**Kick-off: window cleaning robot with card remote**

We are starting a window cleaning robot that walks over a pane on two turning discs with washable cloths. The buyer is a brand selling online to people whose windows are hard to reach safely. Its returns come from parcels dropped in transit, robots that slip, and cloths that are awkward to change.

What it has to do:

- 50,000 a year.
- At most 330 x 165 mm on the glass, 135 mm off it, and 1.25 kg with the remote.
- On upright, damp glass, hold twice the combined weight of the robot, 0.1 kg of water in the cloths and 0.1 kg of hanging lead.
- If the mains fails, stay put for at least 15 minutes, even on soapy glass, and sound an alarm.
- Rated 24 V, 90 W. The brand's stock adapter gives 5 A through a 5.5 x 2.5 mm plug.
- A jammed disc can load its drive with 2 N m; nothing may break.
- The stock 4 mm safety rope ties to either end of the body. A fall jerks it with 460 N.
- Damp from the cloths must not reach the electronics.
- Cloths come off and go on without tools.
- The boxed robot survives a 0.8 m drop.

The remote carries fourteen commands, fits within 100 x 36 x 9 mm, and works from either side of the pane. It runs on a coin cell, whose compartment must need two actions at once to open, because of small children.

The maker is a plastics moulder with hand assembly. It can't form film thinner than 0.26 mm, and it has no machine for balancing rotors.

Adapter and rope are supplied separately and are not part of this job.

The designer's answer:

## What the pane asks

At the mass limit the robot weighs 12 N, and water and lead add 2 N. Holding twice that means 28 N along the glass. I take friction as 0.5 for damp cloth and 0.35 for soapy glass; both need testing.

The cloth touches the glass from 47.5 to 65.5 mm radius and the vacuum fades across it, so I count a 57 mm circle, 102 cm² a disc. At 3.3 kPa, two discs press with 67 N and hold 34 N at rest. While one wipes, the other alone holds about 17 N.

A wiping disc asks 34 N x 0.5 x 56 mm = 0.95 N m, and about 0.1 for its seal: 1.05 N m.

## Choices that set the layout

| Choice | Taken | Weighed | Why it loses |
|---|---|---|---|
| Grip | Fan drawing air through the cloths | Sealed cups and pump | A 43 mm cup at 40 kPa holds enough, but must let go and lift at every step |
| Pads | 147 mm | 164 mm, two to the 330 mm limit | Wiping torque rises to about 1.4 N m; the drive is good for 1.1 |
| Fan | Upright in the middle | Lying | The 77 mm housing on edge still reaches 117 mm, and the motor takes length from drives and board |
| Fan winding | 14.8 V, pulsed on the adapter | 24 V | On a 14.8 V pack it runs at 62% speed: 1.25 kPa holds 13 N, under the 14 N load |
| Disc motor | Lying, with a worm | Upright on the gear lid | It would reach 85 mm; the deck's underside is at 64 |
| Ratio | 154:1 | 100:1 | The motor would need 0.017 N m; it is rated at 0.012 |

The discs stand 148 mm apart, which leaves 1 mm between pads. The body swings about one disc while the other wipes.

## Suction, with and without mains

The 68 mm impeller runs at 22,000 rpm. Its blade tips move at 77 m/s, and 0.46 x 1.2 x 77² gives 3.3 kPa, an estimate until measured. It is welded to its shroud and pressed on the shaft of a 540 motor.

Air passes the cloth, six 16 mm vents in each disc, ports in the chassis, a covered duct and the impeller. A chimney leads it past the main board, whose top is at 55.6 mm, and lets it out at 68 mm inside the turret. It leaves through sixteen slots. The board is varnished as well.

The motor needs 14.2 V, so the controller pulses it at 59% on 24 V. In a power cut the discs stop and the controller holds 2.4 kPa on a four-cell 0.9 Ah pack: 24 N on damp glass, 17 N on soapy. At 2.1 kPa the fan would take 2.3 A, but soapy glass would hold only 15 N against the load of 14. At 2.4 kPa it takes about 2.3 x (2.4 / 2.1)^1.5 = 2.8 A, and 90% of a new pack gives 17 minutes. A pressure sensor on a standpipe reads the vacuum.

## Turning a disc

A brass worm drives a 44-tooth wheel; its 12-tooth pinion drives a 42-tooth output wheel. At 61% efficiency, 1.05 N m asks 1.05 / 154 / 0.61 = 0.011 N m of the 385 motor. That takes 0.65 A and leaves 3.2 W in the winding. The bridge limits current to 1.18 A, which gives 2 N m, and a jammed disc is switched off.

The controller lets only one disc turn at a time: with both turning, neither grips the glass and the robot can slide down. The wiping disc's drag also twists the resting one with 0.95 N m, all that its cloth can hold, so it turns the way that lifts the body.

The worm's thrust is about 18 N when wiping. Two ball bearings take it into stops in the gear case; a floating coupling keeps it off the motor.

Suction pulls the body on to each disc with π x 44.5² mm² x 3.3 kPa, about 20 N. That goes up the shaft through a thrust washer into the lid's bush.

At 2 N m the shaft's flats press their hub with about 78 MPa, too much for bare plastic. Sintered steel hubs are therefore moulded into output wheel and drive disc.

## Cloth, seal and knocks

The pad is stretched over a ring, which snaps on four springy tabs. I expect about 30 N to push it on and 50 N to pull it off. Keys in the slits turn it. A silicone lip with 0.8 mm of preload seals disc to chassis.

In a parcel dropped on its side or end the pads take the knock. A rim on the disc, 1 mm under the chassis, lands before the shaft bends far.

## Rope

At each end the rope passes through a sleeve in the shell's scoop and returns through a notch in the chassis. If the shell's sleeve shares the load over its full height, 460 / (2 x 1.65 x 10.4) = 13 MPa. Local stress will be higher.

## Card remote

The case is 88 x 31.5 x 7 mm. A latch must be pressed aside while a lip is pulled to open the cell drawer. The film is 0.26 mm thick, the maker's limit, so its keys travel only 0.1 mm and need about 3 N. The robot has two receivers, one under the deck and one looking at the glass through a clear rod between the pads.

## Pieces and how they are made

| Pieces | Material | Process and what it asks |
|---|---|---|
| Shell, chassis, duct cover, drive discs, pad rings, remote case, drawer | ABS | Moulded; holes along the draw, slides only for disc barbs and remote openings |
| Fan housing, impeller, shroud, gear cases, lids | PA6-GF30 | Moulded; drafted bosses and ribs, a slide for the gear case's motor holes |
| Output wheels; cluster gears, couplings | PA6; acetal | Moulded; worm wheel's slanted teeth hobbed |
| Light guide, floor window | PC | Moulded; gates off the optical ends |
| Drive hubs | Sintered stainless steel | Pressed upright; one section through the bore |
| Worms; shafts, impeller hub | Brass; stainless steel 303 | Turned; flats milled on worms and shafts |
| Seals | Silicone | Compression moulded; parting off the rubbing face |
| Pads | Microfibre fabric | Formed over the ring's shape |
| Gaskets, battery foam; motor seat | Foam; EPDM | Die cut, flat |
| Trim; key film | PC film | Die cut; embossed and carbon printed |
| Two boards | FR4 | Etched, placed, reflowed; main board varnished, with headers, sensors and buzzer masked |
| Cell contacts | Phosphor bronze | Stamped, nickel plated |

Motors, bearings, bushes, gear pins, clips, screws, washers, cable tie, socket, switch, battery, sensor, connectors, elastic, infrared diode and coin cell are bought.

## Leads, assembly and service

No lead crosses a turning joint. Six side-entry plugs sit along one edge of the board. The fan's has an empty middle pole, so fan and supply plugs, if swapped, close no circuit.

The floor window and duct cover go into the chassis first. Then come both drives, the fan unit, battery and board. The shell's leads are plugged in before it is screwed on from below. Discs and pads come last. For service, pull off the pads and undo one screw per disc; that uncovers the four end screws of the shell.

## Against the brief

- **Volume:** the main plastic pieces are moulded for it; met only if the impellers can be balanced outside, for which a firm must be found before release.
- **Size:** met, 295 x 147 x 120 mm against 330 x 165 x 135.
- **Mass:** met by estimate, 1.02 kg with remote against 1.25.
- **Grip:** met at rest by estimate, 34 N against 28; friction to be tested. Missed while one disc wipes: the other holds about 17 N, enough for the straight pull of the 14 N load but not for twice it. With the body level, that load also twists the disc with about 14 N x 74 mm = 1.0 N m, slightly more than the 0.95 its cloth can hold, so the robot may sag. On soapy glass that one disc holds only about 12 N, so the robot may slip there while it wipes. The controller stops the wiping disc at the first slip or sag, as both at rest hold 34 N, or 67 x 0.35 = 23 on soapy glass. Twice the load on one disc takes more than 28 / 0.5 / 102 cm² = 5.5 kPa; fan, drives and power must be worked out for it.
- **Mains failure:** 17 minutes by estimate with a new pack, with an alarm. Missed once the pack has lost more than 14% of its charge, as 0.86 x 17.4 = 15 minutes. On soapy glass 17 N faces 14; to be tested.
- **24 V, 90 W:** missed by 0.5 W in a jam. One disc wiping takes 83 W with the charger on. Both would take 98 W, and both jammed 4.95 A of the adapter's 5, but only one turns at a time. A jam then takes 4.95 - 1.18 = 3.77 A, 90.5 W until it is switched off. The bridge's limit must therefore come down to 90 / 24 - (3.77 - 1.18) = 1.16 A or less. Wiping and jam lie so near the limit that they must be measured.
- **2 N m jam, 460 N jerk, 0.8 m drop:** to be tested.
- **Damp:** mostly kept off by the chimney, though its slot for the fan's leads and the gap to the turret leak a little; the board is varnished against that. To be tested. The fan motor's vents and terminals stand in the damp air itself: its life there must be proved, or a closed motor chosen.
- **Cloth change:** no tools; forces to be tested.
- **Remote:** size met, 88.5 x 31.5 x 7.3 mm over latch and keys against 100 x 36 x 9; fourteen keys; two-action drawer. Range through glass to be tested.

One more weak spot remains: the remote's stop key halts only the discs, and there is no emergency button. The rocker on the deck cuts the fan as well, so the robot must be held first. We must ask the buyer whether a button for the discs alone is wanted on the body.

Open points; the model that follows has neither the stronger grip of one disc nor a larger pack yet:

- **One disc's grip:** holds up the release. The fan now takes 24 V x 2.55 A = 61 W; at 5.5 kPa one like it takes about 61 x (5.5 / 3.3)^1.5 = 131 W, more than the 90 W and the adapter's 120, so we must ask the buyer.
- **Slip stop, suction on the pack:** hold up the release until tried on soapy glass: the stop in a slow, straight slide, which the accelerometer may miss, and the suction for 15 minutes on a worn pack. With 80% of its charge left, that asks a pack of 2.8 x 0.25 / 0.9 / 0.8 = 0.97 Ah when new, so a larger one and its room under the deck must be worked out.
- **One disc at a time:** holds up the release: whether the robot keeps its grip and still walks, when the wiping disc turns only the way that lifts the body, must be tried on the rope. The resting drive's hold must be worked out too: a worm of 66% efficiency can be driven backward, and there is no brake. If the body's weight turns it, the worm needs a flatter thread or the motor a brake.

design.py (build123d, millimetres) builds the pieces and their assembly, and ends with product, the parts list, where each made piece names the folder of its shop programs. Its other words: bodies: what moves as one, the first standing still; joins: how the copies of a body hold; joints: a tree, each at 0 in the pose drawn; holds_by: the pair that keeps a setting, or hand, or load; couples: gears, screws, belts and cables; cables: drawn only; order: each copy with the way it comes from, and how far; show: about six seconds of the product at work; beside: lies by the product; in_place: wound, tied or threaded where it sits; yearly: how many are made in a year; spec: the ratings, loads, sizes and flows of such a product; drives: what moves each axis; tools: tool points with their payload. Part 1 of 3:

FILE: design.py
"""Twin-disc window cleaning robot with its card remote. X runs toward the silver panel, z = 0 is the glass."""
import math
from functools import cache

from build123d import *


# ---- General
WALL = 2  # moulded wall
RIB, ROOT, RIB_ROOT = 1.2, 0.8, 0.6  # ribs; fillets in inside corners, and at ribs and thin walls
DRAFT, LEAST_DRAFT, SHUT_OFF = 0.7, 0.55, 3  # degrees: on bosses, ribs and inner walls; in holes and seats; where steel shuts on steel
BOSS, PILOT, CLEAR = 6, 2.3, 3.2  # boss, pilot and clearance hole for 2.9 thread-forming screws
PILOT_DEPTH = 9
FILM = 0.3  # silver trim
DISC_X = 74  # each disc's axis from the fan's

# ---- Shell
END_X = 70  # centres of the round ends
SEAM_Z, LEDGE_Z, DECK_Z = 37, 47.6, 66
SHELL_R = 68
SHELL_LINE = [(SHELL_R, SEAM_Z, 0), (67.7, 46.6, 2.5), (64.4, LEDGE_Z, 1), (58.3, DECK_Z, 20), (0, DECK_Z, 0)]  # r, z, rounding
TURRET_FOOT_R, TURRET_R, TURRET_EDGE_Z, TURRET_Z = 42, 39, 115.3, 119.8
TURRET_LINE = [(48, DECK_Z - 0.1, 0), (TURRET_FOOT_R, DECK_Z - 0.1, 6), (TURRET_R, TURRET_EDGE_Z, 5), (17, TURRET_Z, 130), (0, TURRET_Z, 0)]
FLUTES, FLUTE_D, FLUTE_PROUD, FLUTE_TOP = 72, 2.4, 0.35, 105  # grip ribs round the turret
SLOTS, SLOT_IN, SLOT_OUT, SLOT_W_IN, SLOT_W_OUT = 16, 19.5, 31.5, 2, 3  # exhaust slots
BADGE_D, BADGE_Z = 25, 119.1
PANEL_X, PANEL_R, PANEL_BITE_R = 71, 35, 46
LAMPS = [(81 + 6 * k, 10.5) for k in range(3)]
IR_EYE = (93, 0)
WINDOW_D = 3
GUIDE_WEB, GUIDE_L = 1.5, 6.5
BUZZER, BUZZER_PITCH, BUZZER_HOLE = (103, -28), 3.6, 1.3
HORN_BORE, HORN_Z = 9.6, 60.2  # collar that leads the buzzer's sound to its holes
SOCKET_X, SWITCH_X = -101, -83.5
SCOOP_X, SCOOP_W = 130, 15
ROPE_HOLE = 5  # for the 4 mm safety rope, in each scoop's floor
ROPE_WAY_X, ROPE_WAY_W, ROPE_WAY_Z = 126, 10, 30.5  # it comes back through a notch in the chassis, clear of the disc
LAP, LAP_R = 2, 66.7  # half-lap between shell and chassis
SHELL_SCREWS = [(x, s * y) for x, y in ((-120, 22), (0, 54), (120, 22)) for s in (1, -1)]  # those at the ends are reached with the discs off
TOWER_Z, TOWER_D, TOWER_BORE = 48, 10, 6.8

# ---- Chassis and duct
BASE_Z = 25
FLOOR_Z = BASE_Z + WALL
CHASSIS_LINE = [(0, BASE_Z, 0), (67.3, BASE_Z, 2.4), (67.7, SEAM_Z, 0)]
DUCT_R, DUCT_W, DUCT_TOP = 46, 44, 36.6  # outside of the duct's wall
PORT_R = 43  # air ports lie within this radius of each disc's axis
COVER_Z, COVER_R, INLET_D = 38, 40.5, 26.6
COVER_TOP = COVER_Z + WALL
COVER_SCREWS, CUP_D, CUP_H = [(43, -26), (-43, 26)], 8.8, 1.4  # cups under these two lugs find the chassis's bosses
GASKET, GASKET_W, GASKET_SQUEEZE = 2, 4, 0.6
STANDPIPE, STANDPIPE_D, STANDPIPE_BORE = (109, -11), 9.2, 4.4  # takes the vacuum up to the pressure sensor
FLOOR_EYE, PIPE_D, PIPE_FLANGE, PIPE_SEAT_Z, PIPE_TOP = (7, -45.5), 4.4, (6.8, 1.5), 30, 48.2  # infrared window between the pads, facing the glass
COMB_X, COMB_SLOTS, COMB_Z = 14, [(-60.6, 1.8), (-63.3, 1.2)], 31  # grips the shell's leads; each slot's y and width
SIDE_RIB_Y = 58
PACK, PACK_SIZE, PACK_Z = (-58.5, 43.5), (63, 25, 25.5), 28
PACK_FOAM, PACK_RIB_PITCH = (50, 16, 3), 36

# ---- Fan
FAN_SCREWS = [(i * 18, j * 40) for i in (1, -1) for j in (1, -1)]
FAN_R, FAN_Z, FAN_TOP, FAN_COLLAR_TOP = 38.5, COVER_TOP + GASKET - GASKET_SQUEEZE, 58.5, 64
FAN_VANES = 6
SEAT, SEAT_SQUEEZE, SEAT_BORE = 1, 0.2, 31  # rubber ring under the fan motor's rim
LAND_D, LAND_SINK = 30, 0.6  # the motor's screws clamp it on a broad land, which sets that squeeze
REGISTER_PLAY, REGISTER_T, REGISTER_H = 0.15, 1.5, 2.9  # the cover's ring that centres the housing on the inlet
CHIMNEY_Z, CHIMNEY_SLOT, CHIMNEY_SLOT_Z = 68, 2.2, 59  # leads the damp exhaust into the turret, past the board; its slot takes the fan's leads
TIE_Z, TIE_W, TIE_T, TIE_HEAD = 92, 2.5, 1, (5, 3.6, 4.7)  # holds the fan's leads to its can
FAN_MOTOR_Z = FAN_TOP + SEAT - SEAT_SQUEEZE
IMPELLER_D, EYE_D, BLADES, BLADE = 68, 22.6, 9, 1.2
IMPELLER_Z, BLADE_H, PLATE, BLADE_GROOVE, EYE_H = 51, 6, 1.6, 0.7, 4.9  # the first: underside of the back plate
DIRECTOR, GROOVE_PLAY, TRIM_RIM = 0.3, 0.04, (1.5, 1.2)  # welding ridge on each blade, drawn before it melts; rim that is nicked to balance
BOSS_LOW, BOSS_TOP, INSERT_D, INSERT_BORE = -4.7, 3, 7, 3.15  # the impeller's boss and its steel hub, which ends flush with the shaft
INSERT_GROOVE_D, INSERT_GROOVE_W = 6.2, 1.5
# can diameter, body, end cap, tabs, shaft, shaft length, boss, boss height, screw pitch, thread
MOTOR_540 = dict(d=35.8, body=50, cap=7, tabs=6, shaft=3.175, shaft_l=13, boss=13, boss_h=4.5, pitch=25, thread=3)
MOTOR_385 = dict(d=27.7, body=37.8, cap=5.5, tabs=5, shaft=2.3, shaft_l=5.5, boss=10, boss_h=2, pitch=16, thread=2.5)  # ordered with a short shaft with two flats

# ---- Disc drive, about its output axis: worm 1:44, then spur 12:42, together 154:1
MODULE, PINION_TEETH, WHEEL_TEETH, SHIFT, BACKLASH = 1, 12, 42, 0.3, 0.1
WORM_MODULE, WORM_WHEEL_TEETH, WORM_PITCH_D = 0.8, 44, 4.8  # the module is the hob's, square to the thread
PRESSURE_ANGLE = 20
LEAD_ANGLE = math.degrees(math.asin(WORM_MODULE / WORM_PITCH_D))
WORM_LEAD = math.pi * WORM_MODULE / math.cos(math.radians(LEAD_ANGLE))
WORM_D, WORM_ROOT_D = WORM_PITCH_D + 2 * WORM_MODULE, WORM_PITCH_D - 2.5 * WORM_MODULE
WORM_WHEEL_R = WORM_MODULE * WORM_WHEEL_TEETH / 2  # to the worm's pitch line
WORM_WHEEL_PITCH_R = WORM_LEAD * WORM_WHEEL_TEETH / (2 * math.pi)
WORM_WHEEL_SHIFT = (WORM_WHEEL_R - WORM_WHEEL_PITCH_R) / WORM_MODULE  # its slanted teeth are sunk to suit the centres
CLUSTER_ANGLE = 50
CENTRES = MODULE * (PINION_TEETH + WHEEL_TEETH) / 2
CLUSTER = (CENTRES * math.cos(math.radians(CLUSTER_ANGLE)), CENTRES * math.sin(math.radians(CLUSTER_ANGLE)))
WORM_Y, WORM_Z = CLUSTER[1] + WORM_WHEEL_R + WORM_PITCH_D / 2, 43.5
MOTOR_X = -5.5  # the motor's face
BEARING = dict(bore=3, d=7, width=3, inner=4.3)  # 683, one at each end of the worm
WORM_THREAD_L, WORM_RELIEF_D, WORM_COLLAR_D, WORM_COLLAR_L, WORM_SPAN = 9.6, 2.7, 4.2, 1.2, 20  # the last: between the two bearings
WORM_JOURNAL_D, WORM_TAIL, WORM_FLATS, MOTOR_FLATS = 2.98, 3.5, 2, 1.7  # the inner rings slip on, with retaining compound
SLEEVE_D, SLEEVE_FLOAT, SLEEVE_PLAY = 4.8, 0.4, 0.06  # the coupling between motor and worm
SADDLE_W, SADDLE_L, STOP_T, STOP_BORE, WORM_FLOAT = 10, 2, 1.3, 5.8, 0.2  # seats of the bearings, and the stops behind their outer rings
STOP_X = WORM_SPAN / 2 + BEARING["width"] + WORM_FLOAT / 2  # each stop from the middle of the worm
WORM_L, TAIL_X = WORM_SPAN + 2 * BEARING["width"] + WORM_TAIL, -WORM_SPAN / 2 - BEARING["width"] - WORM_TAIL
SLEEVE_X = MOTOR_X + MOTOR_385["boss_h"] + SLEEVE_FLOAT
SLEEVE_L = CLUSTER[0] + TAIL_X + WORM_TAIL - SLEEVE_FLOAT - SLEEVE_X
WORM_GROOVE_TIP = 0.6  # width of the thread's root
CASE_Z, CASE_FLOOR, SPLIT_Z, HOOD_Z = FLOOR_Z + GASKET - GASKET_SQUEEZE, 30.5, 40.5, 50.5
WHEEL_ROOM_R, CLUSTER_ROOM_R, HOOD_BEVEL = 22.6, WORM_WHEEL_R + 1.6, 1.5
WORM_ROOM_X, WORM_ROOM_Y, HEAD_ROOM_Y = CLUSTER[0] + STOP_X + STOP_T + 0.5, WORM_Y + SADDLE_W / 2 + 0.5, WORM_Y + 11.3
MOTOR_WALL_Y = WORM_Y - 13
NECK_D, NECK_Z = 20, BASE_Z + 0.8  # the case's pilot in the chassis
LID_SCREWS = [(-24.5, 11.5), (-9, -25.5), (26.3, -4.8), (14.5, 51.3)]
CASE_EARS = [((-23.5, -20), 40), ((26.5, -16.5), 148), ((23, 52.5), 270)]  # screw, and the way to the case's wall
PEG, PEG_D = (8, -25.7), 2.5
GEAR_Z, GEAR_W, WORM_WHEEL_W = 32.5, 7.4, 6  # the pinion's foot; widths of the two wheels
PIN_D, PIN_L, PIN_Z, CLUSTER_BORE = 4, 22, 28.4, 4.1  # ISO 2338 pin, shut in between two blind seats
MAIN_BUSH = dict(bore=8, d=12, length=8, flange=16, t=2)
TOP_BUSH = dict(bore=4, d=8, length=4)
TIGHT = 0.99  # a seat's share of the bush or pin pressed into it; each also lies captive behind a shoulder
SHIM = 0.5  # DIN 988 ring 4 x 8
SHAFT_D, SEAT_D, SHAFT_FLATS, SHAFT_TIP_D, SHAFT_TOP = 7.97, 6.97, 5.5, 3.95, 44.7  # the second: where the two hubs sit
CLIP_Z, CLIP_D, CLIP_T, CLIP_GROOVE_D, CLIP_GROOVE_W = 30.8, 12, 0.7, 6, 0.75  # DIN 6799 size 6
SHAFT_THREAD, SHAFT_THREAD_L, SHAFT_DRILL, SHAFT_DRILL_L = 3, 6, 2.5, 7.2  # the hole ends short of the shoulder
HUB_D, HUB_L, HUB_HEX, HUB_BAND, HUB_PLAY = 10.2, 8.7, 13.5, 5, 0.06  # sintered hub in wheel and disc
HUB_BOSS_D, HUB_BOSS_L = 18.5, 8  # the plastic round it
HUB_TOP, HUB_DRAW = 20, 0.3  # the shaft ends this much inside the disc's hub, so that the screw clamps the hub on its shoulder
SHAFT_Z = HUB_TOP - HUB_L + HUB_DRAW
DISC_HUB_Z, WHEEL_Z = HUB_TOP - HUB_L / 2, CLIP_Z + CLIP_GROOVE_W + HUB_L / 2
WASHER_D, WASHER = 9, 0.8  # ISO 7093 for M3
WASHER_Z = HUB_TOP - HUB_L - WASHER

# ---- Disc, ring and pad
PAD_R, PAD_H, CLOTH, HEM_R = 73.5, 16, 4, 53
DISC_R, DISC_TOP = 57, PAD_H + WALL
RING_BORE_R, SPIGOT_R, SPIGOT_Z, DISC_RIB_Z = 47.5, 47.25, 5.5, 10
SNAPS, SNAP_W, BARB, BARB_Z = 4, 6, 0.45, 8.05  # springy, ramped tabs in the spigot: about 30 N to push the ring on, 50 N to pull it off
SLIT_W, KEY_W, KEY_TOP, RING_RIBS = 2.4, 2, 14.5, 12  # the ring's keys run in the slits beside the tabs
SLIT_TURN = math.degrees((SNAP_W + SLIT_W) / 2 / SPIGOT_R)
GATE_FLAT = 0.8  # on the ring's rim: the gate's vestige stays inside the round
STUDS, STUD_R, STUD_D, STUD_H = 24, 57, 2, 0.6  # they bite into the cloth, so that it turns with the ring
VENTS, VENT_D, VENT_R, VENT_TURN = 6, 16, 26, 45
SEAL_IN_R, SEAL_OUT_R, SEAL_LIP_R, SEAL_PRESS, SEAL_STRETCH = 35.5, 39, 44.5, 0.8, 0.7
SKID_R, SKID_T, SKID_GAP = 49, 1.5, 1  # a knock on the pad lays this rim on the chassis before the shaft bends
HEM_PINCH, ELASTIC_D = 1.2, 2  # teeth on the ring's ribs press the hem on the disc; elastic cord in its edge

# ---- Main board
BOARD_Z, BOARD_T = 54, 1.6
BOARD_EDGE_Y = -49  # the sockets hang under this edge and face out over the chassis's rim
BOARD_LINE = [(1, BOARD_EDGE_Y), (99, BOARD_EDGE_Y), (114, -33), (114, 14), (103, 25.5), (45, 25.5), (45, -20), (24, -41), (1, -41)]
BOARD_SCREWS = [(50.5, 21), (28, -45), (101, -41), (110, 0)]
BOARD_PEG_D, BOARD_PEG_OFF, BOARD_PEG_PLAY = 2, 5.8, 0.4
BOARD_PEGS = [(x - BOARD_PEG_OFF, y) for x, y in BOARD_SCREWS[1:3]]
# side entry: poles, pitch; the header's width, height and depth; from its pins to its mouth and to the plug's end; pin, hole
JST = {"VH 2": (2, 3.96, 7.9, 8.5, 10.9, 13.4, 17.5, 1.14, 1.7), "VH 3": (3, 3.96, 11.8, 8.5, 10.9, 13.4, 17.5, 1.14, 1.7),
       "XH 2": (2, 2.5, 7.4, 6.1, 7, 9.2, 12, 0.64, 1), "XH 3": (3, 2.5, 9.9, 6.1, 7, 9.2, 12, 0.64, 0.95),
       "PH 2": (2, 2, 5.9, 4.8, 7.6, 6.25, 8.25, 0.5, 0.75)}
# The fan's middle pole is empty: its plug and the supply's, forced on each other's header, close no circuit
PLUGS = {"supply": (37, "VH 2"), "switch": (46.5, "PH 2"), "battery": (57, "XH 3"), "fan": (69, "VH 3"),
         "motor A": (80.5, "XH 2"), "motor B": (89, "XH 2")}
SENSOR_SIZE, SENSOR_PORT_D, SENSOR_PORT_L = (7, 7, 3.5), 3.2, 6
SENSOR_Z = BOARD_Z - SENSOR_SIZE[2]
STANDPIPE_TOP = SENSOR_Z - GASKET + GASKET_SQUEEZE

# ---- Remote, about the middle of its underside
REMOTE_AT, REMOTE_TURN = (-0.6, -100.2), 2
REMOTE_L, REMOTE_W, REMOTE_H, REMOTE_CORNER = 88, 31.5, 7, 4
REMOTE_RIM, FILM_BIG_CORNER = 1, 8
REMOTE_WALL, REMOTE_FLOOR = 1.8, 1.2
KEY_D, KEY_FOOT, KEY_RIM = 7.5, 9.2, 0.3
KEY_FILM, KEY_TRAVEL = 0.26, 0.1
KEY_X, KEY_PITCH, KEY_ROW = -19, 10.6, 9.5
KEYS = [(KEY_X + KEY_PITCH * i, KEY_ROW * j) for i in range(6) for j in (1, 0, -1) if j == 0 or i not in (1, 3)]
CARD_Z, CARD_T = 5.7, 1  # the remote's board
CARD_TOP = CARD_Z + CARD_T
CELL_X, CELL_D, CELL_H, CELL_Z = -31.5, 20, 2.5, 2.3  # CR2025
DRAWER_Y, DRAWER_Z, DRAWER_TOP, DRAWER_NOSE = (-13, 11.3), 1.25, 4.8, -24
DRAWER_PLAY, DRAWER_LEAD_IN = 0.12, 1
GUIDE_X, GUIDE_Y, GUIDE_W, GUIDE_H = -41.3, -11.35, 0.9, 1  # rib in the case: it steers the drawer, and bars it upside down
LATCH_T, LATCH_SLOT, LATCH_ROOT, LATCH_BARB, LATCH_PROUD = 1.2, 1.8, -33, 0.9, 0.5
JAMB_X, JAMB_RELIEF = -41.2, (0.9, 2.2)  # the face that the barb catches; room for a nail beside the latch
LIP_Y, LIP_W, LIP_T, NAIL_ROOM = -3, 12, 1, 1.8  # for a fingernail, from below
IR_HOLE, IR_Z = 3.4, 3.7
DIODE_X, DIODE_L, DIODE_PITCH, DIODE_LEAD = 36.6, 5.3, 2.54, 4
STRIP, STRIP_R, CONTACT_PRESS = 0.2, 0.4, 0.8  # phosphor bronze contacts
MINUS_X, MINUS_W, MINUS_FOOT, MINUS_ARM = -40.5, 6, 3, 10
PLUS_FOOT, PLUS_W, PLUS_Y, PLUS_DROP, PLUS_ARM, PLUS_REACH = 3, 3, 8.5, 3.1, 2, 1.5
PLUS_X = CELL_X + CELL_D / 2 - CONTACT_PRESS

UP = (Align.CENTER, Align.CENTER, Align.MIN)
DOWN = (Align.CENTER, Align.CENTER, Align.MAX)
CUT = Mode.SUBTRACT


def tan(degrees):
    return math.tan(math.radians(degrees))


# ---------------------------------------------------------------- features
def post(d, z0, z1, draft=DRAFT, mode=Mode.ADD):
    """A round boss or cored hole, d across at z0 and narrowing toward z1."""
    radii = (d / 2, d / 2 - abs(z1 - z0) * tan(draft))
    with Locations((0, 0, (z0 + z1) / 2)):
        if draft:
            Cone(*(radii if z1 > z0 else radii[::-1]), abs(z1 - z0), mode=mode)
        else:
            Cylinder(d / 2, abs(z1 - z0), mode=mode)


def pin(d, z0, z1, mode=Mode.ADD):
    """A parallel pin or hole."""
    post(d, z0, z1, 0, mode)


def boss(d, z0, z1):
    """A drafted boss that stands on a floor at z0, with a fillet round its foot."""
    r, foot = d / 2, d / 2 + 1.5 * ROOT
    add(revolve(outline([(0, z0 - 0.5), (foot, z0 - 0.5), (foot, z0), (r, z0, ROOT), (r - (z1 - z0) * tan(DRAFT), z1), (0, z1)]), Axis.Z, mode=Mode.PRIVATE))


def well(d, z0, z1):
    """A drafted round pocket from its mouth at z0, with a fillet round its floor."""
    r = d / 2
    add(revolve(outline([(0, z0), (r, z0), (r - abs(z1 - z0) * tan(DRAFT), z1, ROOT), (0, z1)]), Axis.Z, mode=Mode.PRIVATE), mode=CUT)


def pilot(z0, z1):
    """A cored hole for a thread-forming screw, from its mouth at z0."""
    post(PILOT + 0.1, z0, z1, LEAST_DRAFT, CUT)


def slab(x0, x1, y0, y1, z0, z1, draft=DRAFT, mode=Mode.ADD):
    """A block or pocket with these sides at z0, narrowing toward z1."""
    e = abs(z1 - z0) * tan(draft)
    rims = [Wire.make_polygon([(x0 + k, y0 + k, z), (x1 - k, y0 + k, z), (x1 - k, y1 - k, z), (x0 + k, y1 - k, z)]) for k, z in ((0, z0), (e, z1))]
    add(Solid.make_loft(rims, ruled=True), mode=mode)


def lead_in(d, z, way, size=0.4):
    """A 45 degree chamfer at the mouth of a hole that runs from z, up (1) or down (-1)."""
    post(d + 2 * size, z, z + way * (size + 0.1), 45, CUT)


def level(edges, z):
    """Those of the edges that lie flat at height z."""
    return edges.filter_by(lambda edge: all(abs((edge @ k).Z - z) < 1e-4 for k in (0, 0.3, 1)))


def upright(edges):
    """Those of the edges that run along the pull."""
    return edges.filter_by(lambda edge: abs((edge @ 1 - edge @ 0).Z) > 0.95 * edge.length)


def floor_of(piece, z):
    """The largest flat face at height z."""
    return piece.faces().filter_by(Plane.XY).filter_by_position(Axis.Z, z - 1e-4, z + 1e-4).sort_by(SortBy.AREA)[-1]


def outline(points, plane=Plane.XZ):
    """A face through (u, v) or (u, v, rounding)."""
    with BuildSketch(plane) as face:
        Polygon(*[p[:2] for p in points], align=None)
        for u, v, r in (p for p in points if len(p) > 2 and p[2] > 0):
            fillet(face.vertices().sort_by_distance((u, v, 0))[0], r)
    return face.sketch


def inset(line, depth):
    """The line of (r, z, rounding), moved to its left by depth."""
    ways = [(Vector(*b[:2]) - Vector(*a[:2])).normalized() for a, b in zip(line, line[1:])]
    moved = []
    for (r, z, rounding), a, b in zip(line, ways[:1] + ways, ways + ways[-1:]):
        shift = Vector(-a.Y - b.Y, a.X + b.X) * (depth / (1 + a.dot(b)))
        moved.append((r + shift.X, z + shift.Y, rounding and rounding - math.copysign(depth, a.cross(b).Z)))
    return moved


def oval(points):
    """The solid that a section of (r, z) sweeps round the body's two straight sides and round ends."""
    section = outline(points, Plane.YZ.offset(-END_X))
    with BuildPart() as body:
        extrude(section, amount=2 * END_X, dir=(1, 0, 0))
        revolve(section, Axis((-END_X, 0, 0), (0, 0, 1)), 180)
        add(body.part.rotate(Axis.Z, 180))
    return body.part


def two_flats(d, across, plane):
    with BuildSketch(plane) as face:
        Circle(d / 2)
        Rectangle(d + 1, across, mode=Mode.INTERSECT)
    return face.sketch


def gear_outline(module, teeth, shift, plane, helix=0):
    """Involute teeth, thinned for backlash; the first one points along x. The module is taken square to the teeth."""
    slant = math.cos(math.radians(helix))
    alpha, pitch = math.atan(tan(PRESSURE_ANGLE) / slant), module * teeth / 2 / slant
    base, tip, root = pitch * math.cos(alpha), pitch + module * (1 + shift), pitch + module * (shift - 1.25)
    involute = lambda angle: math.tan(angle) - angle
    thick = module * (math.pi / 2 / slant + 2 * shift * math.tan(alpha)) - BACKLASH
    half = lambda r: thick / (2 * pitch) + involute(alpha) - involute(math.acos(min(base / r, 1)))
    low = max(base, root)
    with BuildSketch(plane) as face:
        with BuildLine():
            for k in range(teeth):
                at = lambda r, side, n=k: (r * math.cos(a := 2 * math.pi * n / teeth + side * half(r)), r * math.sin(a))
                for side in (-1, 1):
                    ThreePointArc(at(low, side), at((low + tip) / 2, side), at(tip, side))
                    if root < base:
                        Line(at(root, side), at(base, side))
                RadiusArc(at(tip, -1), at(tip, 1), -tip)
                RadiusArc(at(root, 1), at(root, -1, k + 1), -root)
        make_face()
    return face.sketch


# ---------------------------------------------------------------- shell and trim
@cache
def shell_body(depth):
    """The shell's solid outside, or the body that lies depth under it (open below)."""
    side, turret = inset(SHELL_LINE, depth), inset(TURRET_LINE, depth)
    low = SEAM_Z - depth
    with BuildPart() as body:
        add(oval([(0, low), (side[0][0] + depth * 0.03, low), *side[1:]]))
        revolve(outline([(0, LEDGE_Z), (turret[0][0] - 3, LEDGE_Z), (turret[0][0] - 1, turret[0][1] - 1), *turret[1:]]), Axis.Z)
        with PolarLocations(SCOOP_X, 2):
            post(SCOOP_W + 2 * depth, DECK_Z + 1, LEDGE_Z - depth, 3, CUT)
        if depth == WALL:  # where the scoops meet the shoulder inside
            fillet(body.edges(Select.NEW), ROOT)
    return body.part


def panel_outline(grow, z):
    with BuildSketch(Plane.XY.offset(z)) as face:
        with Locations((PANEL_X, 0)):
            Circle(PANEL_R + grow)
        Circle(PANEL_BITE_R - grow, mode=CUT)
    return face.sketch


def make_shell():
    under = DECK_Z - WALL
    with BuildPart() as inside:
        with Locations(*SHELL_SCREWS):
            post(BOSS + 0.4, DECK_Z, TOWER_Z)
        with Locations(PACK), GridLocations(PACK_RIB_PITCH, 0, 2, 1):  # ribs that press on the battery's foam
            slab(-0.65, 0.65, -6, 6, DECK_Z, PACK_Z + PACK_SIZE[2] + 0.7 * PACK_FOAM[2])
        with Locations(BUZZER):
            post(HORN_BORE + 2 * RIB, DECK_Z, HORN_Z)
            post(HORN_BORE, HORN_Z, DECK_Z, mode=CUT)
        add(shell_body(WALL / 2), mode=Mode.INTERSECT)
    lean = (TURRET_FOOT_R - TURRET_R) / (TURRET_EDGE_Z - TURRET_LINE[1][1])
    with BuildPart() as shell:
        add(shell_body(0))
        with PolarLocations(TURRET_FOOT_R + FLUTE_PROUD - FLUTE_D / 2, FLUTES):
            with Locations(Location((0, 0, DECK_Z - 0.5), (0, -math.degrees(math.atan(lean)), 0))):
                Cylinder(FLUTE_D / 2, FLUTE_TOP - DECK_Z, align=UP, rotation=(0, 0, 180))
        add(shell_body(WALL), mode=CUT)
        add(inside.part)
        fillet(shell.edges(Select.NEW), RIB_ROOT)  # roots of bosses, ribs and collar
        add(oval([(0, SEAM_Z - 1), (LAP_R + 0.2, SEAM_Z - 1), (LAP_R + 0.15, SEAM_Z + LAP + 0.3), (0, SEAM_Z + LAP + 0.3)]), mode=CUT)
        with PolarLocations(SCOOP_X, 2):
            post(ROPE_HOLE + 3.6, LEDGE_Z - 1, SEAM_Z + 0.2)
        fillet(level(shell.edges(Select.LAST), LEDGE_Z - WALL), RIB_ROOT)
        with PolarLocations(SCOOP_X, 2):
            post(ROPE_HOLE + 0.3, LEDGE_Z + 1, SEAM_Z, mode=CUT)
            lead_in(ROPE_HOLE + 0.3, LEDGE_Z, -1, 0.7)
        with Locations(*SHELL_SCREWS):
            pilot(TOWER_Z, TOWER_Z + PILOT_DEPTH + 3)
        with BuildSketch(Plane.XY.offset(TURRET_Z)):
            with BuildSketch(mode=Mode.PRIVATE) as slot:
                with Locations((SLOT_IN, 0)):
                    Circle(SLOT_W_IN / 2)
                with Locations((SLOT_OUT, 0)):
                    Circle(SLOT_W_OUT / 2)
                Polygon((SLOT_IN, -SLOT_W_IN / 2), (SLOT_OUT, -SLOT_W_OUT / 2), (SLOT_OUT, SLOT_W_OUT / 2), (SLOT_IN, SLOT_W_IN / 2), align=None)
            with PolarLocations(0, SLOTS):
                add(slot.sketch)
        extrude(amount=-8, mode=CUT)
        pin(BADGE_D + 0.3, BADGE_Z, TURRET_Z + 1, CUT)
        extrude(panel_outline(0.15, DECK_Z - FILM), amount=1, mode=CUT)
        with Locations(*LAMPS):
            pin(WINDOW_D, under - 1, DECK_Z, CUT)
        with Locations(IR_EYE):
            pin(WINDOW_D + 2, under - 1, DECK_Z, CUT)
        with Locations(BUZZER):
            pin(BUZZER_HOLE, under - 2, DECK_Z + 1, CUT)
            with PolarLocations(BUZZER_PITCH, 6, -22):
                pin(BUZZER_HOLE, under - 2, DECK_Z + 1, CUT)
        extrude(two_flats(SOCKET_NECK + 0.2, SOCKET_FLATS + 0.2, Plane(origin=(SOCKET_X, 0, under - 1))), amount=4, mode=CUT)
        with Locations((SWITCH_X, 0, under - 1)):
            Box(*ROCKER_CUT, 4, align=UP, mode=CUT)
    return shell.part


def make_turret_disc():
    with BuildPart() as disc:
        pin(BADGE_D, 0, FILM)
    return disc.part


def make_silver_panel():
    with BuildPart() as panel:
        extrude(panel_outline(0, 0), amount=FILM)
        with Locations(*LAMPS, IR_EYE):
            pin(WINDOW_D, 0, FILM, CUT)
    return panel.part


def make_light_guide():
    """Milky studs that fill the panel's four windows; z = 0 is the deck's underside."""
    with BuildPart() as guide:
        with Locations(*LAMPS, IR_EYE):
            post(WINDOW_D - 0.25, 0, WALL)
        # all that follows is inside
        with BuildSketch():
            SlotArc(Edge.make_line(LAMPS[0], LAMPS[-1]), WINDOW_D + 2.5)
            SlotArc(Edge.make_line(LAMPS[-1], IR_EYE), WINDOW_D + 4)
        extrude(amount=-GUIDE_WEB)
        with Locations(IR_EYE):
            post(WINDOW_D + 1.7, 0, WALL - FILM)
        with Locations(*LAMPS):
            post(WINDOW_D - 0.25, -GUIDE_WEB, -GUIDE_L)
    return guide.part


def make_floor_window():
    """A clear rod from the chassis's underside to the second infrared receiver, for a user behind the pane."""
    flange, thick = PIPE_FLANGE
    with BuildPart() as window:
        post(PIPE_D - 0.1, PIPE_SEAT_Z, BASE_Z, LEAST_DRAFT)
        pin(flange, PIPE_SEAT_Z, PIPE_SEAT_Z + thick)
        post(PIPE_D, PIPE_SEAT_Z + thick, PIPE_TOP, LEAST_DRAFT)
    return window.part


# ---------------------------------------------------------------- chassis and duct
def duct_outline(grow, z):
    with BuildSketch(Plane.XY.offset(z)) as face:
        Circle(DUCT_R + grow)
        Rectangle(3 * DUCT_R, DUCT_W + 2 * grow, mode=Mode.INTERSECT)
        fillet(face.vertices(), 4 + grow)
    return face.sketch


def both_drives(x, y):
    """A point of the drive's own frame, at the socket end and at the panel end."""
    return [(-DISC_X - x, -y), (DISC_X + x, y)]


def chassis_walls():
    """The walls and ribs that stand on the chassis's floor, with a fillet round their feet."""
    length, width = PACK_SIZE[0] / 2 + 0.3, PACK_SIZE[1] / 2 + 0.3
    end, hood = END_X + CHASSIS_LINE[1][0], ROPE_WAY_W / 2 + WALL
    with BuildPart() as walls:
        slab(-end - WALL, end + WALL, -SHELL_R - WALL, SHELL_R + WALL, FLOOR_Z - 0.5, FLOOR_Z, 0)
        with Locations(PACK):  # battery pocket
            slab(-length - 1.4, length + 1.4, -width - 1.4, width + 1.4, FLOOR_Z, SEAM_Z - 0.5)
            slab(-length - 0.1, length + 0.1, -width - 0.1, width + 0.1, SEAM_Z - 0.5, FLOOR_Z, mode=CUT)
        fillet(upright(walls.edges()).sort_by_distance((*PACK, FLOOR_Z))[:4], ROOT)
        with Locations(PACK), GridLocations(PACK_RIB_PITCH, 0, 2, 1):
            slab(-RIB / 2, RIB / 2, -width - 0.5, width + 0.5, FLOOR_Z, PACK_Z)
        extrude(duct_outline(0, FLOOR_Z), amount=DUCT_TOP - FLOOR_Z, taper=DRAFT)
        extrude(duct_outline(0.2 - WALL, DUCT_TOP), amount=FLOOR_Z - DUCT_TOP, taper=DRAFT, mode=CUT)
        for y in (-SIDE_RIB_Y, SIDE_RIB_Y):  # stiffening ribs along both sides
            with Locations((0, y)):
                slab(-38, 38, -RIB / 2, RIB / 2, FLOOR_Z, FLOOR_Z + 3)
        with PolarLocations(0, 2):
            for y0, y1 in ((DUCT_W / 2 - 1, 50), (SIDE_RIB_Y, SHELL_R)):  # from the duct to a screw's tower, and on to the rim
                slab(-RIB / 2, RIB / 2, y0, y1, FLOOR_Z, FLOOR_Z + 3.5)
            slab(104, ROPE_WAY_X, -RIB / 2, RIB / 2, FLOOR_Z, FLOOR_Z + 3.5)
            slab(ROPE_WAY_X - WALL, end, -hood, hood, FLOOR_Z, ROPE_WAY_Z + WALL)  # hood over the rope's notch
        with Locations((COMB_X, 0)):
            slab(-0.75, 0.75, -SHELL_R, -58.3, FLOOR_Z, SEAM_Z)
            for y, slot in COMB_SLOTS:
                slab(-2, 2, y - slot / 2, y + slot / 2, SEAM_Z, COMB_Z, LEAST_DRAFT, CUT)
        with Locations(*BOARD_PEGS):  # each peg stands on a wing of its post
            slab(-1.35, BOARD_PEG_OFF - 2.5, -1.35, 1.35, FLOOR_Z, BOARD_Z, LEAST_DRAFT)
        fillet(level(walls.edges(), FLOOR_Z) - floor_of(walls, FLOOR_Z).outer_wire().edges(), RIB_ROOT)
        middle = inset(CHASSIS_LINE, WALL / 2)
        add(oval([*middle, (middle[2][0], BOARD_Z + 1), (0, BOARD_Z + 1)]), mode=Mode.INTERSECT)
    return walls.part


def make_chassis():
    room = inset(CHASSIS_LINE, WALL)
    ears = [p for at, _ in CASE_EARS for p in both_drives(*at)]
    with BuildPart() as chassis:
        add(oval([*CHASSIS_LINE, (LAP_R, SEAM_Z), (LAP_R - 0.05, SEAM_Z + LAP), (room[2][0] + 0.02, SEAM_Z + LAP), (*room[1][:2], WALL / 2), room[0]]))
        # all that follows is inside
        add(chassis_walls())
        with BuildSketch(Plane.XY.offset(BASE_Z)):  # air ports over the discs
            with PolarLocations(DISC_X, 2):
                Circle(PORT_R)
            Circle(DUCT_R - WALL - 0.5, mode=Mode.INTERSECT)
            Rectangle(2 * DUCT_R, DUCT_W - 10, mode=Mode.INTERSECT)
        extrude(amount=WALL + ROOT, mode=CUT)
        with Locations(COVER_SCREWS[1]):  # ties this boss to the pocket
            slab(-1.2, 1.2, 2.2, 3.9, FLOOR_Z, SEAM_Z - 0.5)
        with Locations(*SHELL_SCREWS):
            boss(TOWER_D, FLOOR_Z, TOWER_Z)
            post(TOWER_BORE, BASE_Z, TOWER_Z - WALL, mode=CUT)
            pin(CLEAR, TOWER_Z - WALL, TOWER_Z, CUT)
        with PolarLocations(0, 2):  # the rope's notch
            side, end = ROPE_WAY_W / 2, END_X + CHASSIS_LINE[1][0]
            slab(ROPE_WAY_X, end + 9, -side, side, BASE_Z, ROPE_WAY_Z, mode=CUT)
            slab(end - 1.2, end + 8, 0.2 - side, side - 0.2, ROPE_WAY_Z, ROPE_WAY_Z + 1.8, 45, CUT)
        with PolarLocations(SCOOP_X, 2):
            post(ROPE_HOLE + 3.6, ROPE_WAY_Z + WALL, SEAM_Z)
            post(ROPE_HOLE + 0.2, ROPE_WAY_Z, SEAM_Z, mode=CUT)
            lead_in(ROPE_HOLE + 0.2, ROPE_WAY_Z, 1, 0.7)
        for places, top in ((FAN_SCREWS + COVER_SCREWS, COVER_Z), (ears, SPLIT_Z - WALL)):
            with Locations(*places):
                boss(BOSS + 0.3, FLOOR_Z, top)
                pilot(top, FLOOR_Z)
        with Locations(*BOARD_SCREWS):  # cored from below, clear of the seal's track
            boss(BOSS + 0.7, FLOOR_Z, BOARD_Z)
            post(3.6, BASE_Z, BOARD_Z - PILOT_DEPTH - 1.5, mode=CUT)
            pilot(BOARD_Z, BOARD_Z - PILOT_DEPTH)
        with Locations(*BOARD_PEGS):
            pin(BOARD_PEG_D, BOARD_Z, BOARD_Z + 2.4)
            post(BOARD_PEG_D, BOARD_Z + 2.4, BOARD_Z + 3.2, 30)
        with Locations(STANDPIPE):
            boss(STANDPIPE_D, FLOOR_Z, STANDPIPE_TOP)
            post(STANDPIPE_BORE, STANDPIPE_TOP, BASE_Z, LEAST_DRAFT, CUT)
            lead_in(STANDPIPE_BORE, STANDPIPE_TOP, -1, 0.3)
        with Locations(FLOOR_EYE):
            boss(PIPE_FLANGE[0] + 0.6, FLOOR_Z, PIPE_SEAT_Z)
            post(PIPE_D + 0.1, PIPE_SEAT_Z, BASE_Z, LEAST_DRAFT, CUT)
            lead_in(PIPE_D + 0.1, PIPE_SEAT_Z, -1, 0.3)
        with PolarLocations(DISC_X, 2):
            pin(NECK_D + 0.2, BASE_Z, FLOOR_Z, CUT)
    return chassis.part


def make_duct_gasket():
    with BuildPart() as gasket:
        extrude(duct_outline((GASKET_W - WALL) / 2, 0), amount=GASKET)
        extrude(duct_outline(-(GASKET_W + WALL) / 2, 0), amount=GASKET, mode=CUT)
    return gasket.part


def make_duct_cover():
    with BuildPart() as cover:
        with BuildSketch(Plane.XY.offset(COVER_Z)):
            add(duct_outline(0.8, 0))
            Circle(COVER_R)
            for x, y in FAN_SCREWS + COVER_SCREWS:
                SlotCenterPoint((0.9 * x, 0.9 * y), (x, y), 7.4)
            with Locations(*COVER_SCREWS):
                Circle(CUP_D / 2)
            Circle(INLET_D / 2, mode=CUT)
            with Locations(*FAN_SCREWS, *COVER_SCREWS):
                Circle(CLEAR / 2, mode=CUT)
        extrude(amount=WALL)
        with Locations(*COVER_SCREWS):
            pin(CUP_D, COVER_Z, COVER_Z - CUP_H)
            post(BOSS + 0.7, COVER_Z - CUP_H, COVER_Z, 8, CUT)
        out, top = FAN_R - WALL - REGISTER_PLAY, COVER_TOP + REGISTER_H
        revolve(outline([(out - REGISTER_T, COVER_TOP), (out, COVER_TOP), (out, top - 0.5), (out - 0.5, top), (out - REGISTER_T, top)]), Axis.Z)
        revolve(outline([(INLET_D / 2, COVER_Z), (INLET_D / 2 + 0.7, COVER_Z - 1.5), (INLET_D / 2 + 1.8, COVER_Z - 1.5), (INLET_D / 2 + 2, COVER_Z)]), Axis.Z)  # inlet's mouth
        with GridLocations(INLET_D + 27, 14, 2, 2):  # ribs against the vacuum
            slab(-13.2, 13.2, -RIB / 2, RIB / 2, COVER_Z, COVER_Z - 3)
    return cover.part


def make_inlet_gasket():
    with BuildPart() as gasket:
        pin(2 * (FAN_R - WALL + GASKET_W), 0, GASKET)
        pin(2 * (FAN_R - WALL), 0, GASKET, CUT)
    return gasket.part


def make_neck_gasket():
    with BuildPart() as gasket:
        pin(NECK_D + 2 * GASKET_W, 0, GASKET)
        pin(NECK_D, 0, GASKET, CUT)
    return gasket.part


def make_sensor_gasket():
    """Stuck on the pressure sensor round its port; the board's screws press it on the standpipe."""
    with BuildPart() as gasket:
        pin(STANDPIPE_D + 0.2, 0, GASKET)
        pin(SENSOR_PORT_D, 0, GASKET, CUT)
    return gasket.part


def make_battery_foam():
    with BuildPart() as foam:
        with BuildSketch():
            RectangleRounded(*PACK_FOAM[:2], 2)
        extrude(amount=PACK_FOAM[2])
    return foam.part


# ---------------------------------------------------------------- fan
def make_fan_housing():
    collar_r, under = MOTOR_540["d"] / 2 + 1, FAN_TOP - WALL
    with BuildPart() as housing:
        post(2 * FAN_R, FAN_Z, CHIMNEY_Z)
        post(2 * (FAN_R - WALL) + 0.2, CHIMNEY_Z, FAN_TOP, mode=CUT)
        slab(-CHIMNEY_SLOT / 2 - 0.1, CHIMNEY_SLOT / 2 + 0.1, -FAN_R - 1, 3 - FAN_R, CHIMNEY_Z, CHIMNEY_SLOT_Z, mode=CUT)
        with BuildSketch(Plane.XY.offset(FAN_Z)):
            for x, y in FAN_SCREWS:
                SlotCenterPoint((0.9 * x, 0.9 * y), (x, y), 7)
        extrude(amount=WALL)
        with Locations(*FAN_SCREWS):  # feet: they set the gasket's squeeze
            post(BOSS, FAN_Z, COVER_TOP)
            pin(CLEAR, COVER_TOP, FAN_Z + WALL, CUT)
        well(2 * (FAN_R - WALL), FAN_Z, under)
        with BuildSketch(Plane.XY.offset(under)):  # windows for the exhaust, between the spokes
            Circle(FAN_R - 4)
            Circle(collar_r + 3, mode=CUT)
            with PolarLocations(FAN_R / 2, FAN_VANES):
                Rectangle(FAN_R, 6, mode=CUT)
        extrude(amount=WALL, mode=CUT)
        post(2 * collar_r + 3, FAN_TOP, FAN_COLLAR_TOP)
        with PolarLocations(0, FAN_VANES):
            slab(collar_r, FAN_R - 1.5, -0.75, 0.75, FAN_TOP, FAN_COLLAR_TOP - 1.5)
        post(2 * collar_r + 0.1, FAN_COLLAR_TOP, FAN_TOP, mode=CUT)
        pin(LAND_D, FAN_TOP, FAN_MOTOR_Z)
        pin(MOTOR_540["boss"] + 0.1, under, FAN_MOTOR_Z, CUT)
        lead_in(MOTOR_540["boss"] + 0.1, FAN_MOTOR_Z, -1)
        with PolarLocations(MOTOR_540["pitch"] / 2, 2):
            pin(3.4, under, FAN_MOTOR_Z, CUT)
            pin(WASHER_D + 0.4, under, under + LAND_SINK, CUT)
    return housing.part


def make_motor_seat():
    with BuildPart() as seat:
        pin(MOTOR_540["d"] + 1.6, 0, SEAT)
        pin(SEAT_BORE, 0, SEAT, CUT)
    return seat.part


def blade_outlines(width, z):
    """Blades that curve backward for a fan turning anticlockwise."""
    spots = [Vector(r, 0).rotate(Axis.Z, a) for r, a in ((EYE_D / 2 + 2, 0), (23, -37), (IMPELLER_D / 2 - 1.4, -60))]
    with BuildSketch(Plane.XY.offset(z)) as blades:
        with PolarLocations(0, BLADES):
            SlotArc(Edge.make_three_point_arc(*spots), width)
    return blades.sketch


BLADE_TIP_Z = DIRECTOR - BLADE_H - BLADE_GROOVE
BLADE_TIP = BLADE + 0.1 + 2 * BLADE_TIP_Z * tan(DRAFT)  # its width, less the draft


def make_impeller():
    with BuildPart() as impeller:
        pin(IMPELLER_D, 0, PLATE + TRIM_RIM[1])
        pin(IMPELLER_D - 2 * TRIM_RIM[0], PLATE, PLATE + TRIM_RIM[1], CUT)
        fillet(floor_of(impeller, PLATE).edges(), ROOT)
        extrude(blade_outlines(BLADE + 0.1, 0), amount=BLADE_TIP_Z, taper=DRAFT)
        post(INSERT_D + 5.5, 0, BOSS_LOW, 12)
        fillet(floor_of(impeller, 0).inner_wires().edges(), RIB_ROOT)
        extrude(blade_outlines(BLADE_TIP - 0.2, BLADE_TIP_Z), amount=-DIRECTOR, taper=40)
        boss(INSERT_D + 4, PLATE, BOSS_TOP)
        pin(INSERT_BORE + 1, BOSS_LOW, BOSS_TOP, CUT)
        add(make_impeller_hub(), mode=CUT)
    return impeller.part


def make_impeller_hub():
    """Knurled and grooved, and moulded into the impeller. A flat ram presses it on the 540 motor's shaft, and stops on the shaft's end."""
    middle = (BOSS_LOW + BOSS_TOP) / 2
    with BuildPart() as hub:
        pin(INSERT_D, BOSS_LOW, middle - INSERT_GROOVE_W / 2)
        pin(INSERT_GROOVE_D, BOSS_LOW, BOSS_TOP)
        pin(INSERT_D, middle + INSERT_GROOVE_W / 2, BOSS_TOP)
        pin(INSERT_BORE, BOSS_LOW, BOSS_TOP, CUT)
        lead_in(INSERT_BORE, BOSS_TOP, -1, 0.3)
    return hub.part


def make_impeller_shroud():
    with BuildPart() as shroud:
        pin(IMPELLER_D, 0, PLATE)
        post(EYE_D + 2.8, 0, -EYE_H)
        post(EYE_D + 0.1, PLATE, -EYE_H, mode=CUT)
        extrude(blade_outlines(BLADE_TIP + GROOVE_PLAY, PLATE), amount=-BLADE_GROOVE, mode=CUT)
    return shroud.part


# ---------------------------------------------------------------- disc drive
def worm_rooms(grow, z0, z1, mode, bevel=False):
    """The rooms for worm wheel, worm and motor screws, or with grow their walls. The lid's is bevelled, to pass under the rocker's tabs."""
    d, eaves = 2 * (CLUSTER_ROOM_R + grow), z1 - bevel * (HOOD_BEVEL + 0.6 * grow)
    with Locations(CLUSTER):
        post(d, z0, eaves, mode=mode)
        if bevel:
            post(d - 2 * (eaves - z0) * tan(DRAFT), eaves, z1, 45, mode)
    start, near = MOTOR_X + WALL - 1.2 * grow, CLUSTER[1] - 1 - grow
    plan = [(start, near), (WORM_ROOM_X + grow, near), (WORM_ROOM_X + grow, WORM_ROOM_Y + grow, 1.2 + grow), (start, WORM_ROOM_Y + grow)]
    extrude(outline(plan, Plane.XY.offset(z0)), amount=z1 - z0, taper=DRAFT, mode=mode)
    slab(start, MOTOR_X + 5 + grow, WORM_Y, HEAD_ROOM_Y + grow, z0, z1, mode=mode)


def worm_plane(x):
    return Plane(origin=(x, WORM_Y, WORM_Z), x_dir=(0, 1, 0), z_dir=(1, 0, 0))


def motor_holes():
    with BuildPart() as holes:
        with Locations(worm_plane(MOTOR_X)):
            pin(MOTOR_385["boss"] + 0.1, 0, WALL + 0.2)
            with PolarLocations(MOTOR_385["pitch"] / 2, 2):
                pin(2.8, 0, WALL + 0.2)
    return holes.part


def saddles(z0, z1, grow=0):
    """Half seats for the worm's two bearings, from z0 to the worm's axis at z1; a stop stands behind each outer ring."""
    half = SADDLE_W / 2 + grow
    with BuildPart() as seats:
        with Locations((CLUSTER[0], WORM_Y)), PolarLocations(0, 2):
            slab(STOP_X - SADDLE_L, STOP_X + STOP_T + grow, -half, half, z0, z1, LEAST_DRAFT)
        with Locations(worm_plane(CLUSTER[0])):
            pin(BEARING["d"], -STOP_X, STOP_X, CUT)
            pin(STOP_BORE, -WORM_SPAN, WORM_SPAN, CUT)
        with Locations(CLUSTER):
            post(2 * CLUSTER_ROOM_R - 0.4, z1, z0, LEAST_DRAFT, CUT)
    return seats.part


def saddle_core(z0, z1, grow=0):
    """Cores the outer saddle out from outside, where it joins the end wall."""
    with Locations((CLUSTER[0] + STOP_X + 1.1, WORM_Y)):
        slab(-1 - grow, 1 + grow, -3.4 - grow, 4.4 + grow, z0, z1, mode=CUT)


def make_gear_case():
    bush_z = CASE_FLOOR - MAIN_BUSH["length"]
    with BuildPart() as case:
        post(2 * (WHEEL_ROOM_R + WALL), SPLIT_Z, CASE_Z)
        worm_rooms(WALL, SPLIT_Z, CASE_Z, Mode.ADD)
        with Locations(*LID_SCREWS):
            post(BOSS + 0.2, SPLIT_Z, CASE_FLOOR - 0.5)
            pilot(SPLIT_Z, SPLIT_Z - PILOT_DEPTH)
        with Locations(LID_SCREWS[-1]):  # ties the boss by the worm to the wall
            slab(-1.2, 1.2, -4, -2, SPLIT_Z, CASE_FLOOR)
        with Locations(PEG):
            post(BOSS - 0.5, SPLIT_Z, SPLIT_Z - 5)
            pin(PEG_D + 0.2, SPLIT_Z, SPLIT_Z - 3.5, CUT)
        with BuildSketch(Plane.XY.offset(SPLIT_Z)):
            for at, way in CASE_EARS:
                with Locations(Location(at, way)):
                    Circle(4)
                    Rectangle(8.5, 8, align=(Align.MIN, Align.CENTER))
                    Circle(CLEAR / 2, mode=CUT)
        extrude(amount=-WALL)
        post(2 * WHEEL_ROOM_R, SPLIT_Z, CASE_FLOOR, mode=CUT)
        worm_rooms(0, SPLIT_Z, CASE_FLOOR, CUT)
        slab(MOTOR_X - 0.4, MOTOR_X + WALL, MOTOR_WALL_Y, HEAD_ROOM_Y + WALL, SPLIT_Z, HOOD_Z, LEAST_DRAFT)  # motor wall, for a 385 motor
        slab(MOTOR_X - 1, MOTOR_X, WHEEL_ROOM_R + WALL + 0.3, 60, CASE_Z, HOOD_Z, 0, CUT)
        add(motor_holes(), mode=CUT)
        add(saddles(CASE_FLOOR, WORM_Z))
        slab(CLUSTER[0] + STOP_X + 0.5, WORM_ROOM_X + 0.5, WORM_Y - SADDLE_W / 2, WORM_ROOM_Y + 0.4, CASE_FLOOR, SPLIT_Z, LEAST_DRAFT)  # they are joined to the walls
        with Locations((CLUSTER[0], WORM_ROOM_Y)), GridLocations(2 * STOP_X + STOP_T - SADDLE_L, 0, 2, 1):
            slab(-(SADDLE_L + STOP_T) / 2, (SADDLE_L + STOP_T) / 2, -1.2, 0.4, CASE_FLOOR, SPLIT_Z, LEAST_DRAFT)
        pin(NECK_D, CASE_Z, NECK_Z)
        post(MAIN_BUSH["flange"], NECK_Z, bush_z)
        fillet(floor_of(case, NECK_Z).inner_wires().edges(), ROOT)
        with Locations(CLUSTER):
            pin(2 * PIN_D, PIN_Z - 1, GEAR_Z - 0.2)
        fillet(floor_of(case, CASE_FLOOR).edges(), ROOT)
        fillet(floor_of(case, CASE_Z).inner_wires().edges(), RIB_ROOT)
        saddle_core(CASE_Z, SPLIT_Z - 2.2)
        pin(MAIN_BUSH["flange"] + 0.4, CASE_FLOOR, CASE_FLOOR - MAIN_BUSH["t"], CUT)
        pin(TIGHT * MAIN_BUSH["d"], bush_z, CASE_FLOOR, CUT)
        lead_in(MAIN_BUSH["d"], CASE_FLOOR - MAIN_BUSH["t"], -1)
        with Locations(CLUSTER):
            pin(TIGHT * PIN_D, PIN_Z, GEAR_Z, CUT)
    return case.part


def lid_notches():
    """Room in the lid for the case's motor wall; the mould's halves shut on its leaning sides."""
    with BuildPart() as notches:
        slab(MOTOR_X - 1.5, MOTOR_X + WALL + 0.65, MOTOR_WALL_Y - 0.65, HEAD_ROOM_Y + 4, SPLIT_Z, HOOD_Z, SHUT_OFF)
        slab(MOTOR_X - 1.5, MOTOR_X + 0.65, WHEEL_ROOM_R + WALL - 0.2, WORM_Y, SPLIT_Z, HOOD_Z, SHUT_OFF)
    return notches.part

def make_gear_lid():
    top, roof = SPLIT_Z + WALL, HOOD_Z - WALL
    seat = SPLIT_Z + SHIM + TOP_BUSH["length"]
    with BuildPart() as lid:
        post(2 * (WHEEL_ROOM_R + WALL), SPLIT_Z, top)
        with Locations(*LID_SCREWS, PEG):
            post(BOSS + 0.2, SPLIT_Z, top)
        with Locations(LID_SCREWS[-1]):
            slab(-2.5, 2.5, -4, -1, SPLIT_Z, top)
        worm_rooms(WALL, SPLIT_Z, HOOD_Z, Mode.ADD, bevel=True)
        boss(TOP_BUSH["d"] + 2 * WALL, top, seat + WALL)
        with PolarLocations(0, 6, CLUSTER_ANGLE):  # ribs carry the shaft's thrust
            slab(4, WHEEL_ROOM_R + 0.5, -0.7, 0.7, top, top + 3)
        worm_rooms(0, SPLIT_Z, roof, CUT, bevel=True)
        add(saddles(roof, WORM_Z + 0.1, 0.6))
        saddle_core(HOOD_Z, roof - 0.3)
        add(lid_notches(), mode=CUT)
        pin(TIGHT * TOP_BUSH["d"], SPLIT_Z, seat, CUT)
        pin(HUB_D + 0.8, SPLIT_Z, SPLIT_Z + SHIM + 0.2, CUT)
        with Locations(CLUSTER):
            pin(2 * PIN_D, roof - 0.7, PIN_Z + PIN_L + 1.8)
            pin(PIN_D + 0.12, roof - 1, PIN_Z + PIN_L + 0.3, CUT)
            lead_in(PIN_D, roof - 0.7, 1, 0.3)
        with Locations(*LID_SCREWS):
            pin(CLEAR, SPLIT_Z, top, CUT)
        with Locations(PEG):
            pin(PEG_D, SPLIT_Z, SPLIT_Z - 2.2)
            post(PEG_D, SPLIT_Z - 2.2, SPLIT_Z - 2.8, 30)
    return lid.part


def make_worm():
    """Its middle lies at z = 0. Its thrust, 18 N at 1 N m, goes each way through a collar and a ball bearing into a stop of the case."""
    root, tip = WORM_ROOT_D / 2, WORM_D / 2 + 0.2
    wide = WORM_GROOVE_TIP / 2 + (tip - root) * tan(PRESSURE_ANGLE)
    with BuildPart() as turn:
        groove = outline([(root, -WORM_GROOVE_TIP / 2), (tip, -wide), (tip, wide), (root, WORM_GROOVE_TIP / 2)])
        sweep(groove, Edge.make_helix(WORM_LEAD, WORM_LEAD, root), is_frenet=True)
    journal, collar, relief, end = WORM_JOURNAL_D / 2, WORM_COLLAR_D / 2, WORM_RELIEF_D / 2, TAIL_X + WORM_L
    half = [(WORM_D / 2, WORM_THREAD_L / 2), (relief, WORM_THREAD_L / 2), (relief, WORM_SPAN / 2 - WORM_COLLAR_L), (collar, WORM_SPAN / 2 - WORM_COLLAR_L),
            (collar, WORM_SPAN / 2), (journal, WORM_SPAN / 2)]
    with BuildPart() as worm:
        revolve(outline([*half, (journal, end - 0.3), (journal - 0.3, end), (0, end), (0, TAIL_X), (journal - 0.3, TAIL_X), (journal, TAIL_X + 0.3),
                         *((r, -z) for r, z in half[::-1])]), Axis.Z)
        for k in range(-3, 3):  # single right-hand thread
            with Locations((0, 0, k * WORM_LEAD)):
                add(turn.part, mode=CUT)
        with PolarLocations(0, 2):  # flats for the coupling
            slab(-journal, journal, WORM_FLATS / 2, 2 * journal, TAIL_X, TAIL_X + WORM_TAIL, 0, CUT)
    return worm.part


def make_coupling():
    """It floats on the flats of motor and worm, and passes torque alone: no thrust, and no error of line."""
    step = MOTOR_X + MOTOR_385["shaft_l"] + SLEEVE_FLOAT - SLEEVE_X
    with BuildPart() as sleeve:
        post(SLEEVE_D, 0, SLEEVE_L, LEAST_DRAFT)
        extrude(two_flats(MOTOR_385["shaft"] + 2 * SLEEVE_PLAY, MOTOR_FLATS + SLEEVE_PLAY, Plane.XY), amount=step, mode=CUT)
        extrude(two_flats(WORM_JOURNAL_D + SLEEVE_PLAY, WORM_FLATS + SLEEVE_PLAY, Plane.XY.offset(step)), amount=SLEEVE_L, mode=CUT)
        lead_in(MOTOR_FLATS + 0.2, 0, 1, 0.45)
    return sleeve.part


@cache
def cluster_blank():
    """As moulded: the pinion, a cored hole, and the plain rim on which the worm wheel's teeth are cut."""
    low, top = WORM_Z - WORM_WHEEL_W / 2, WORM_Z + WORM_WHEEL_W / 2
    with BuildPart() as blank:
        extrude(gear_outline(MODULE, PINION_TEETH, SHIFT, Plane.XY.offset(GEAR_Z)), amount=low - GEAR_Z)
        post(2 * (WORM_WHEEL_R + WORM_MODULE) + 0.05, low, top, LEAST_DRAFT)
        post(2 * WORM_WHEEL_R - 5.6, top, low + WALL, mode=CUT)
        post(2 * PIN_D + 0.6, low, top + 1)
        post(PIN_D - 0.2, GEAR_Z, top + 1, mode=CUT)
        lead_in(CLUSTER_BORE, GEAR_Z, 1, 0.3)
    return blank.part


def make_cluster_gear():
    low = WORM_Z - WORM_WHEEL_W / 2
    twist = math.degrees(WORM_WHEEL_W * tan(LEAD_ANGLE) / WORM_WHEEL_PITCH_R)
    teeth = gear_outline(WORM_MODULE, WORM_WHEEL_TEETH, WORM_WHEEL_SHIFT, Plane.XY.offset(low), LEAD_ANGLE).face()
    with BuildPart() as gear:
        add(Solid.extrude_linear_with_rotation(teeth, (0, 0, low), (0, 0, WORM_WHEEL_W), twist))
        pin(2 * WORM_WHEEL_R - 4, low, low + WORM_WHEEL_W, CUT)
        add(cluster_blank() & Solid.make_cylinder(WORM_WHEEL_R - 1.5, HOOD_Z))
        pin(CLUSTER_BORE, GEAR_Z, HOOD_Z, CUT)
    return gear.part


def make_drive_hub():
    """Moulded into wheel and disc."""
    with BuildPart() as hub:
        with BuildSketch() as band:
            RegularPolygon(HUB_HEX / 2, 6, major_radius=False)
            fillet(band.vertices(), 1.5)
        extrude(amount=HUB_BAND / 2, both=True)
        pin(HUB_D, -HUB_L / 2, HUB_L / 2)
        with BuildSketch() as bore:
            add(two_flats(SEAT_D + HUB_PLAY, SHAFT_FLATS + HUB_PLAY, Plane.XY))
            fillet(bore.vertices().filter_by(lambda corner: abs(corner.Y) > 1), 0.25)
        extrude(amount=HUB_L, both=True, mode=CUT)
    return hub.part


def hub_room(z):
    """Leaves the room of a drive hub whose middle lies at z."""
    hub = make_drive_hub()
    with Locations((0, 0, z)):
        add(hub, mode=CUT)
        pin(HUB_D, -HUB_L / 2, HUB_L / 2, CUT)


def make_output_wheel():
    rim = MODULE * WHEEL_TEETH / 2 - 4
    with BuildPart() as wheel:
        extrude(gear_outline(MODULE, WHEEL_TEETH, -SHIFT, Plane.XY.offset(-GEAR_W / 2)), amount=GEAR_W)
        for side in (1, -1):
            web, face = side * 1.1, side * GEAR_W / 2
            post(2 * rim, face, web, mode=CUT)
            post(HUB_BOSS_D, web, side * HUB_BOSS_L / 2)
            with PolarLocations(0, 6):
                slab(HUB_BOSS_D / 2 - 1, rim + 0.5, -0.7, 0.7, web, face - side * 0.5)
        hub_room(0)
    return wheel.part
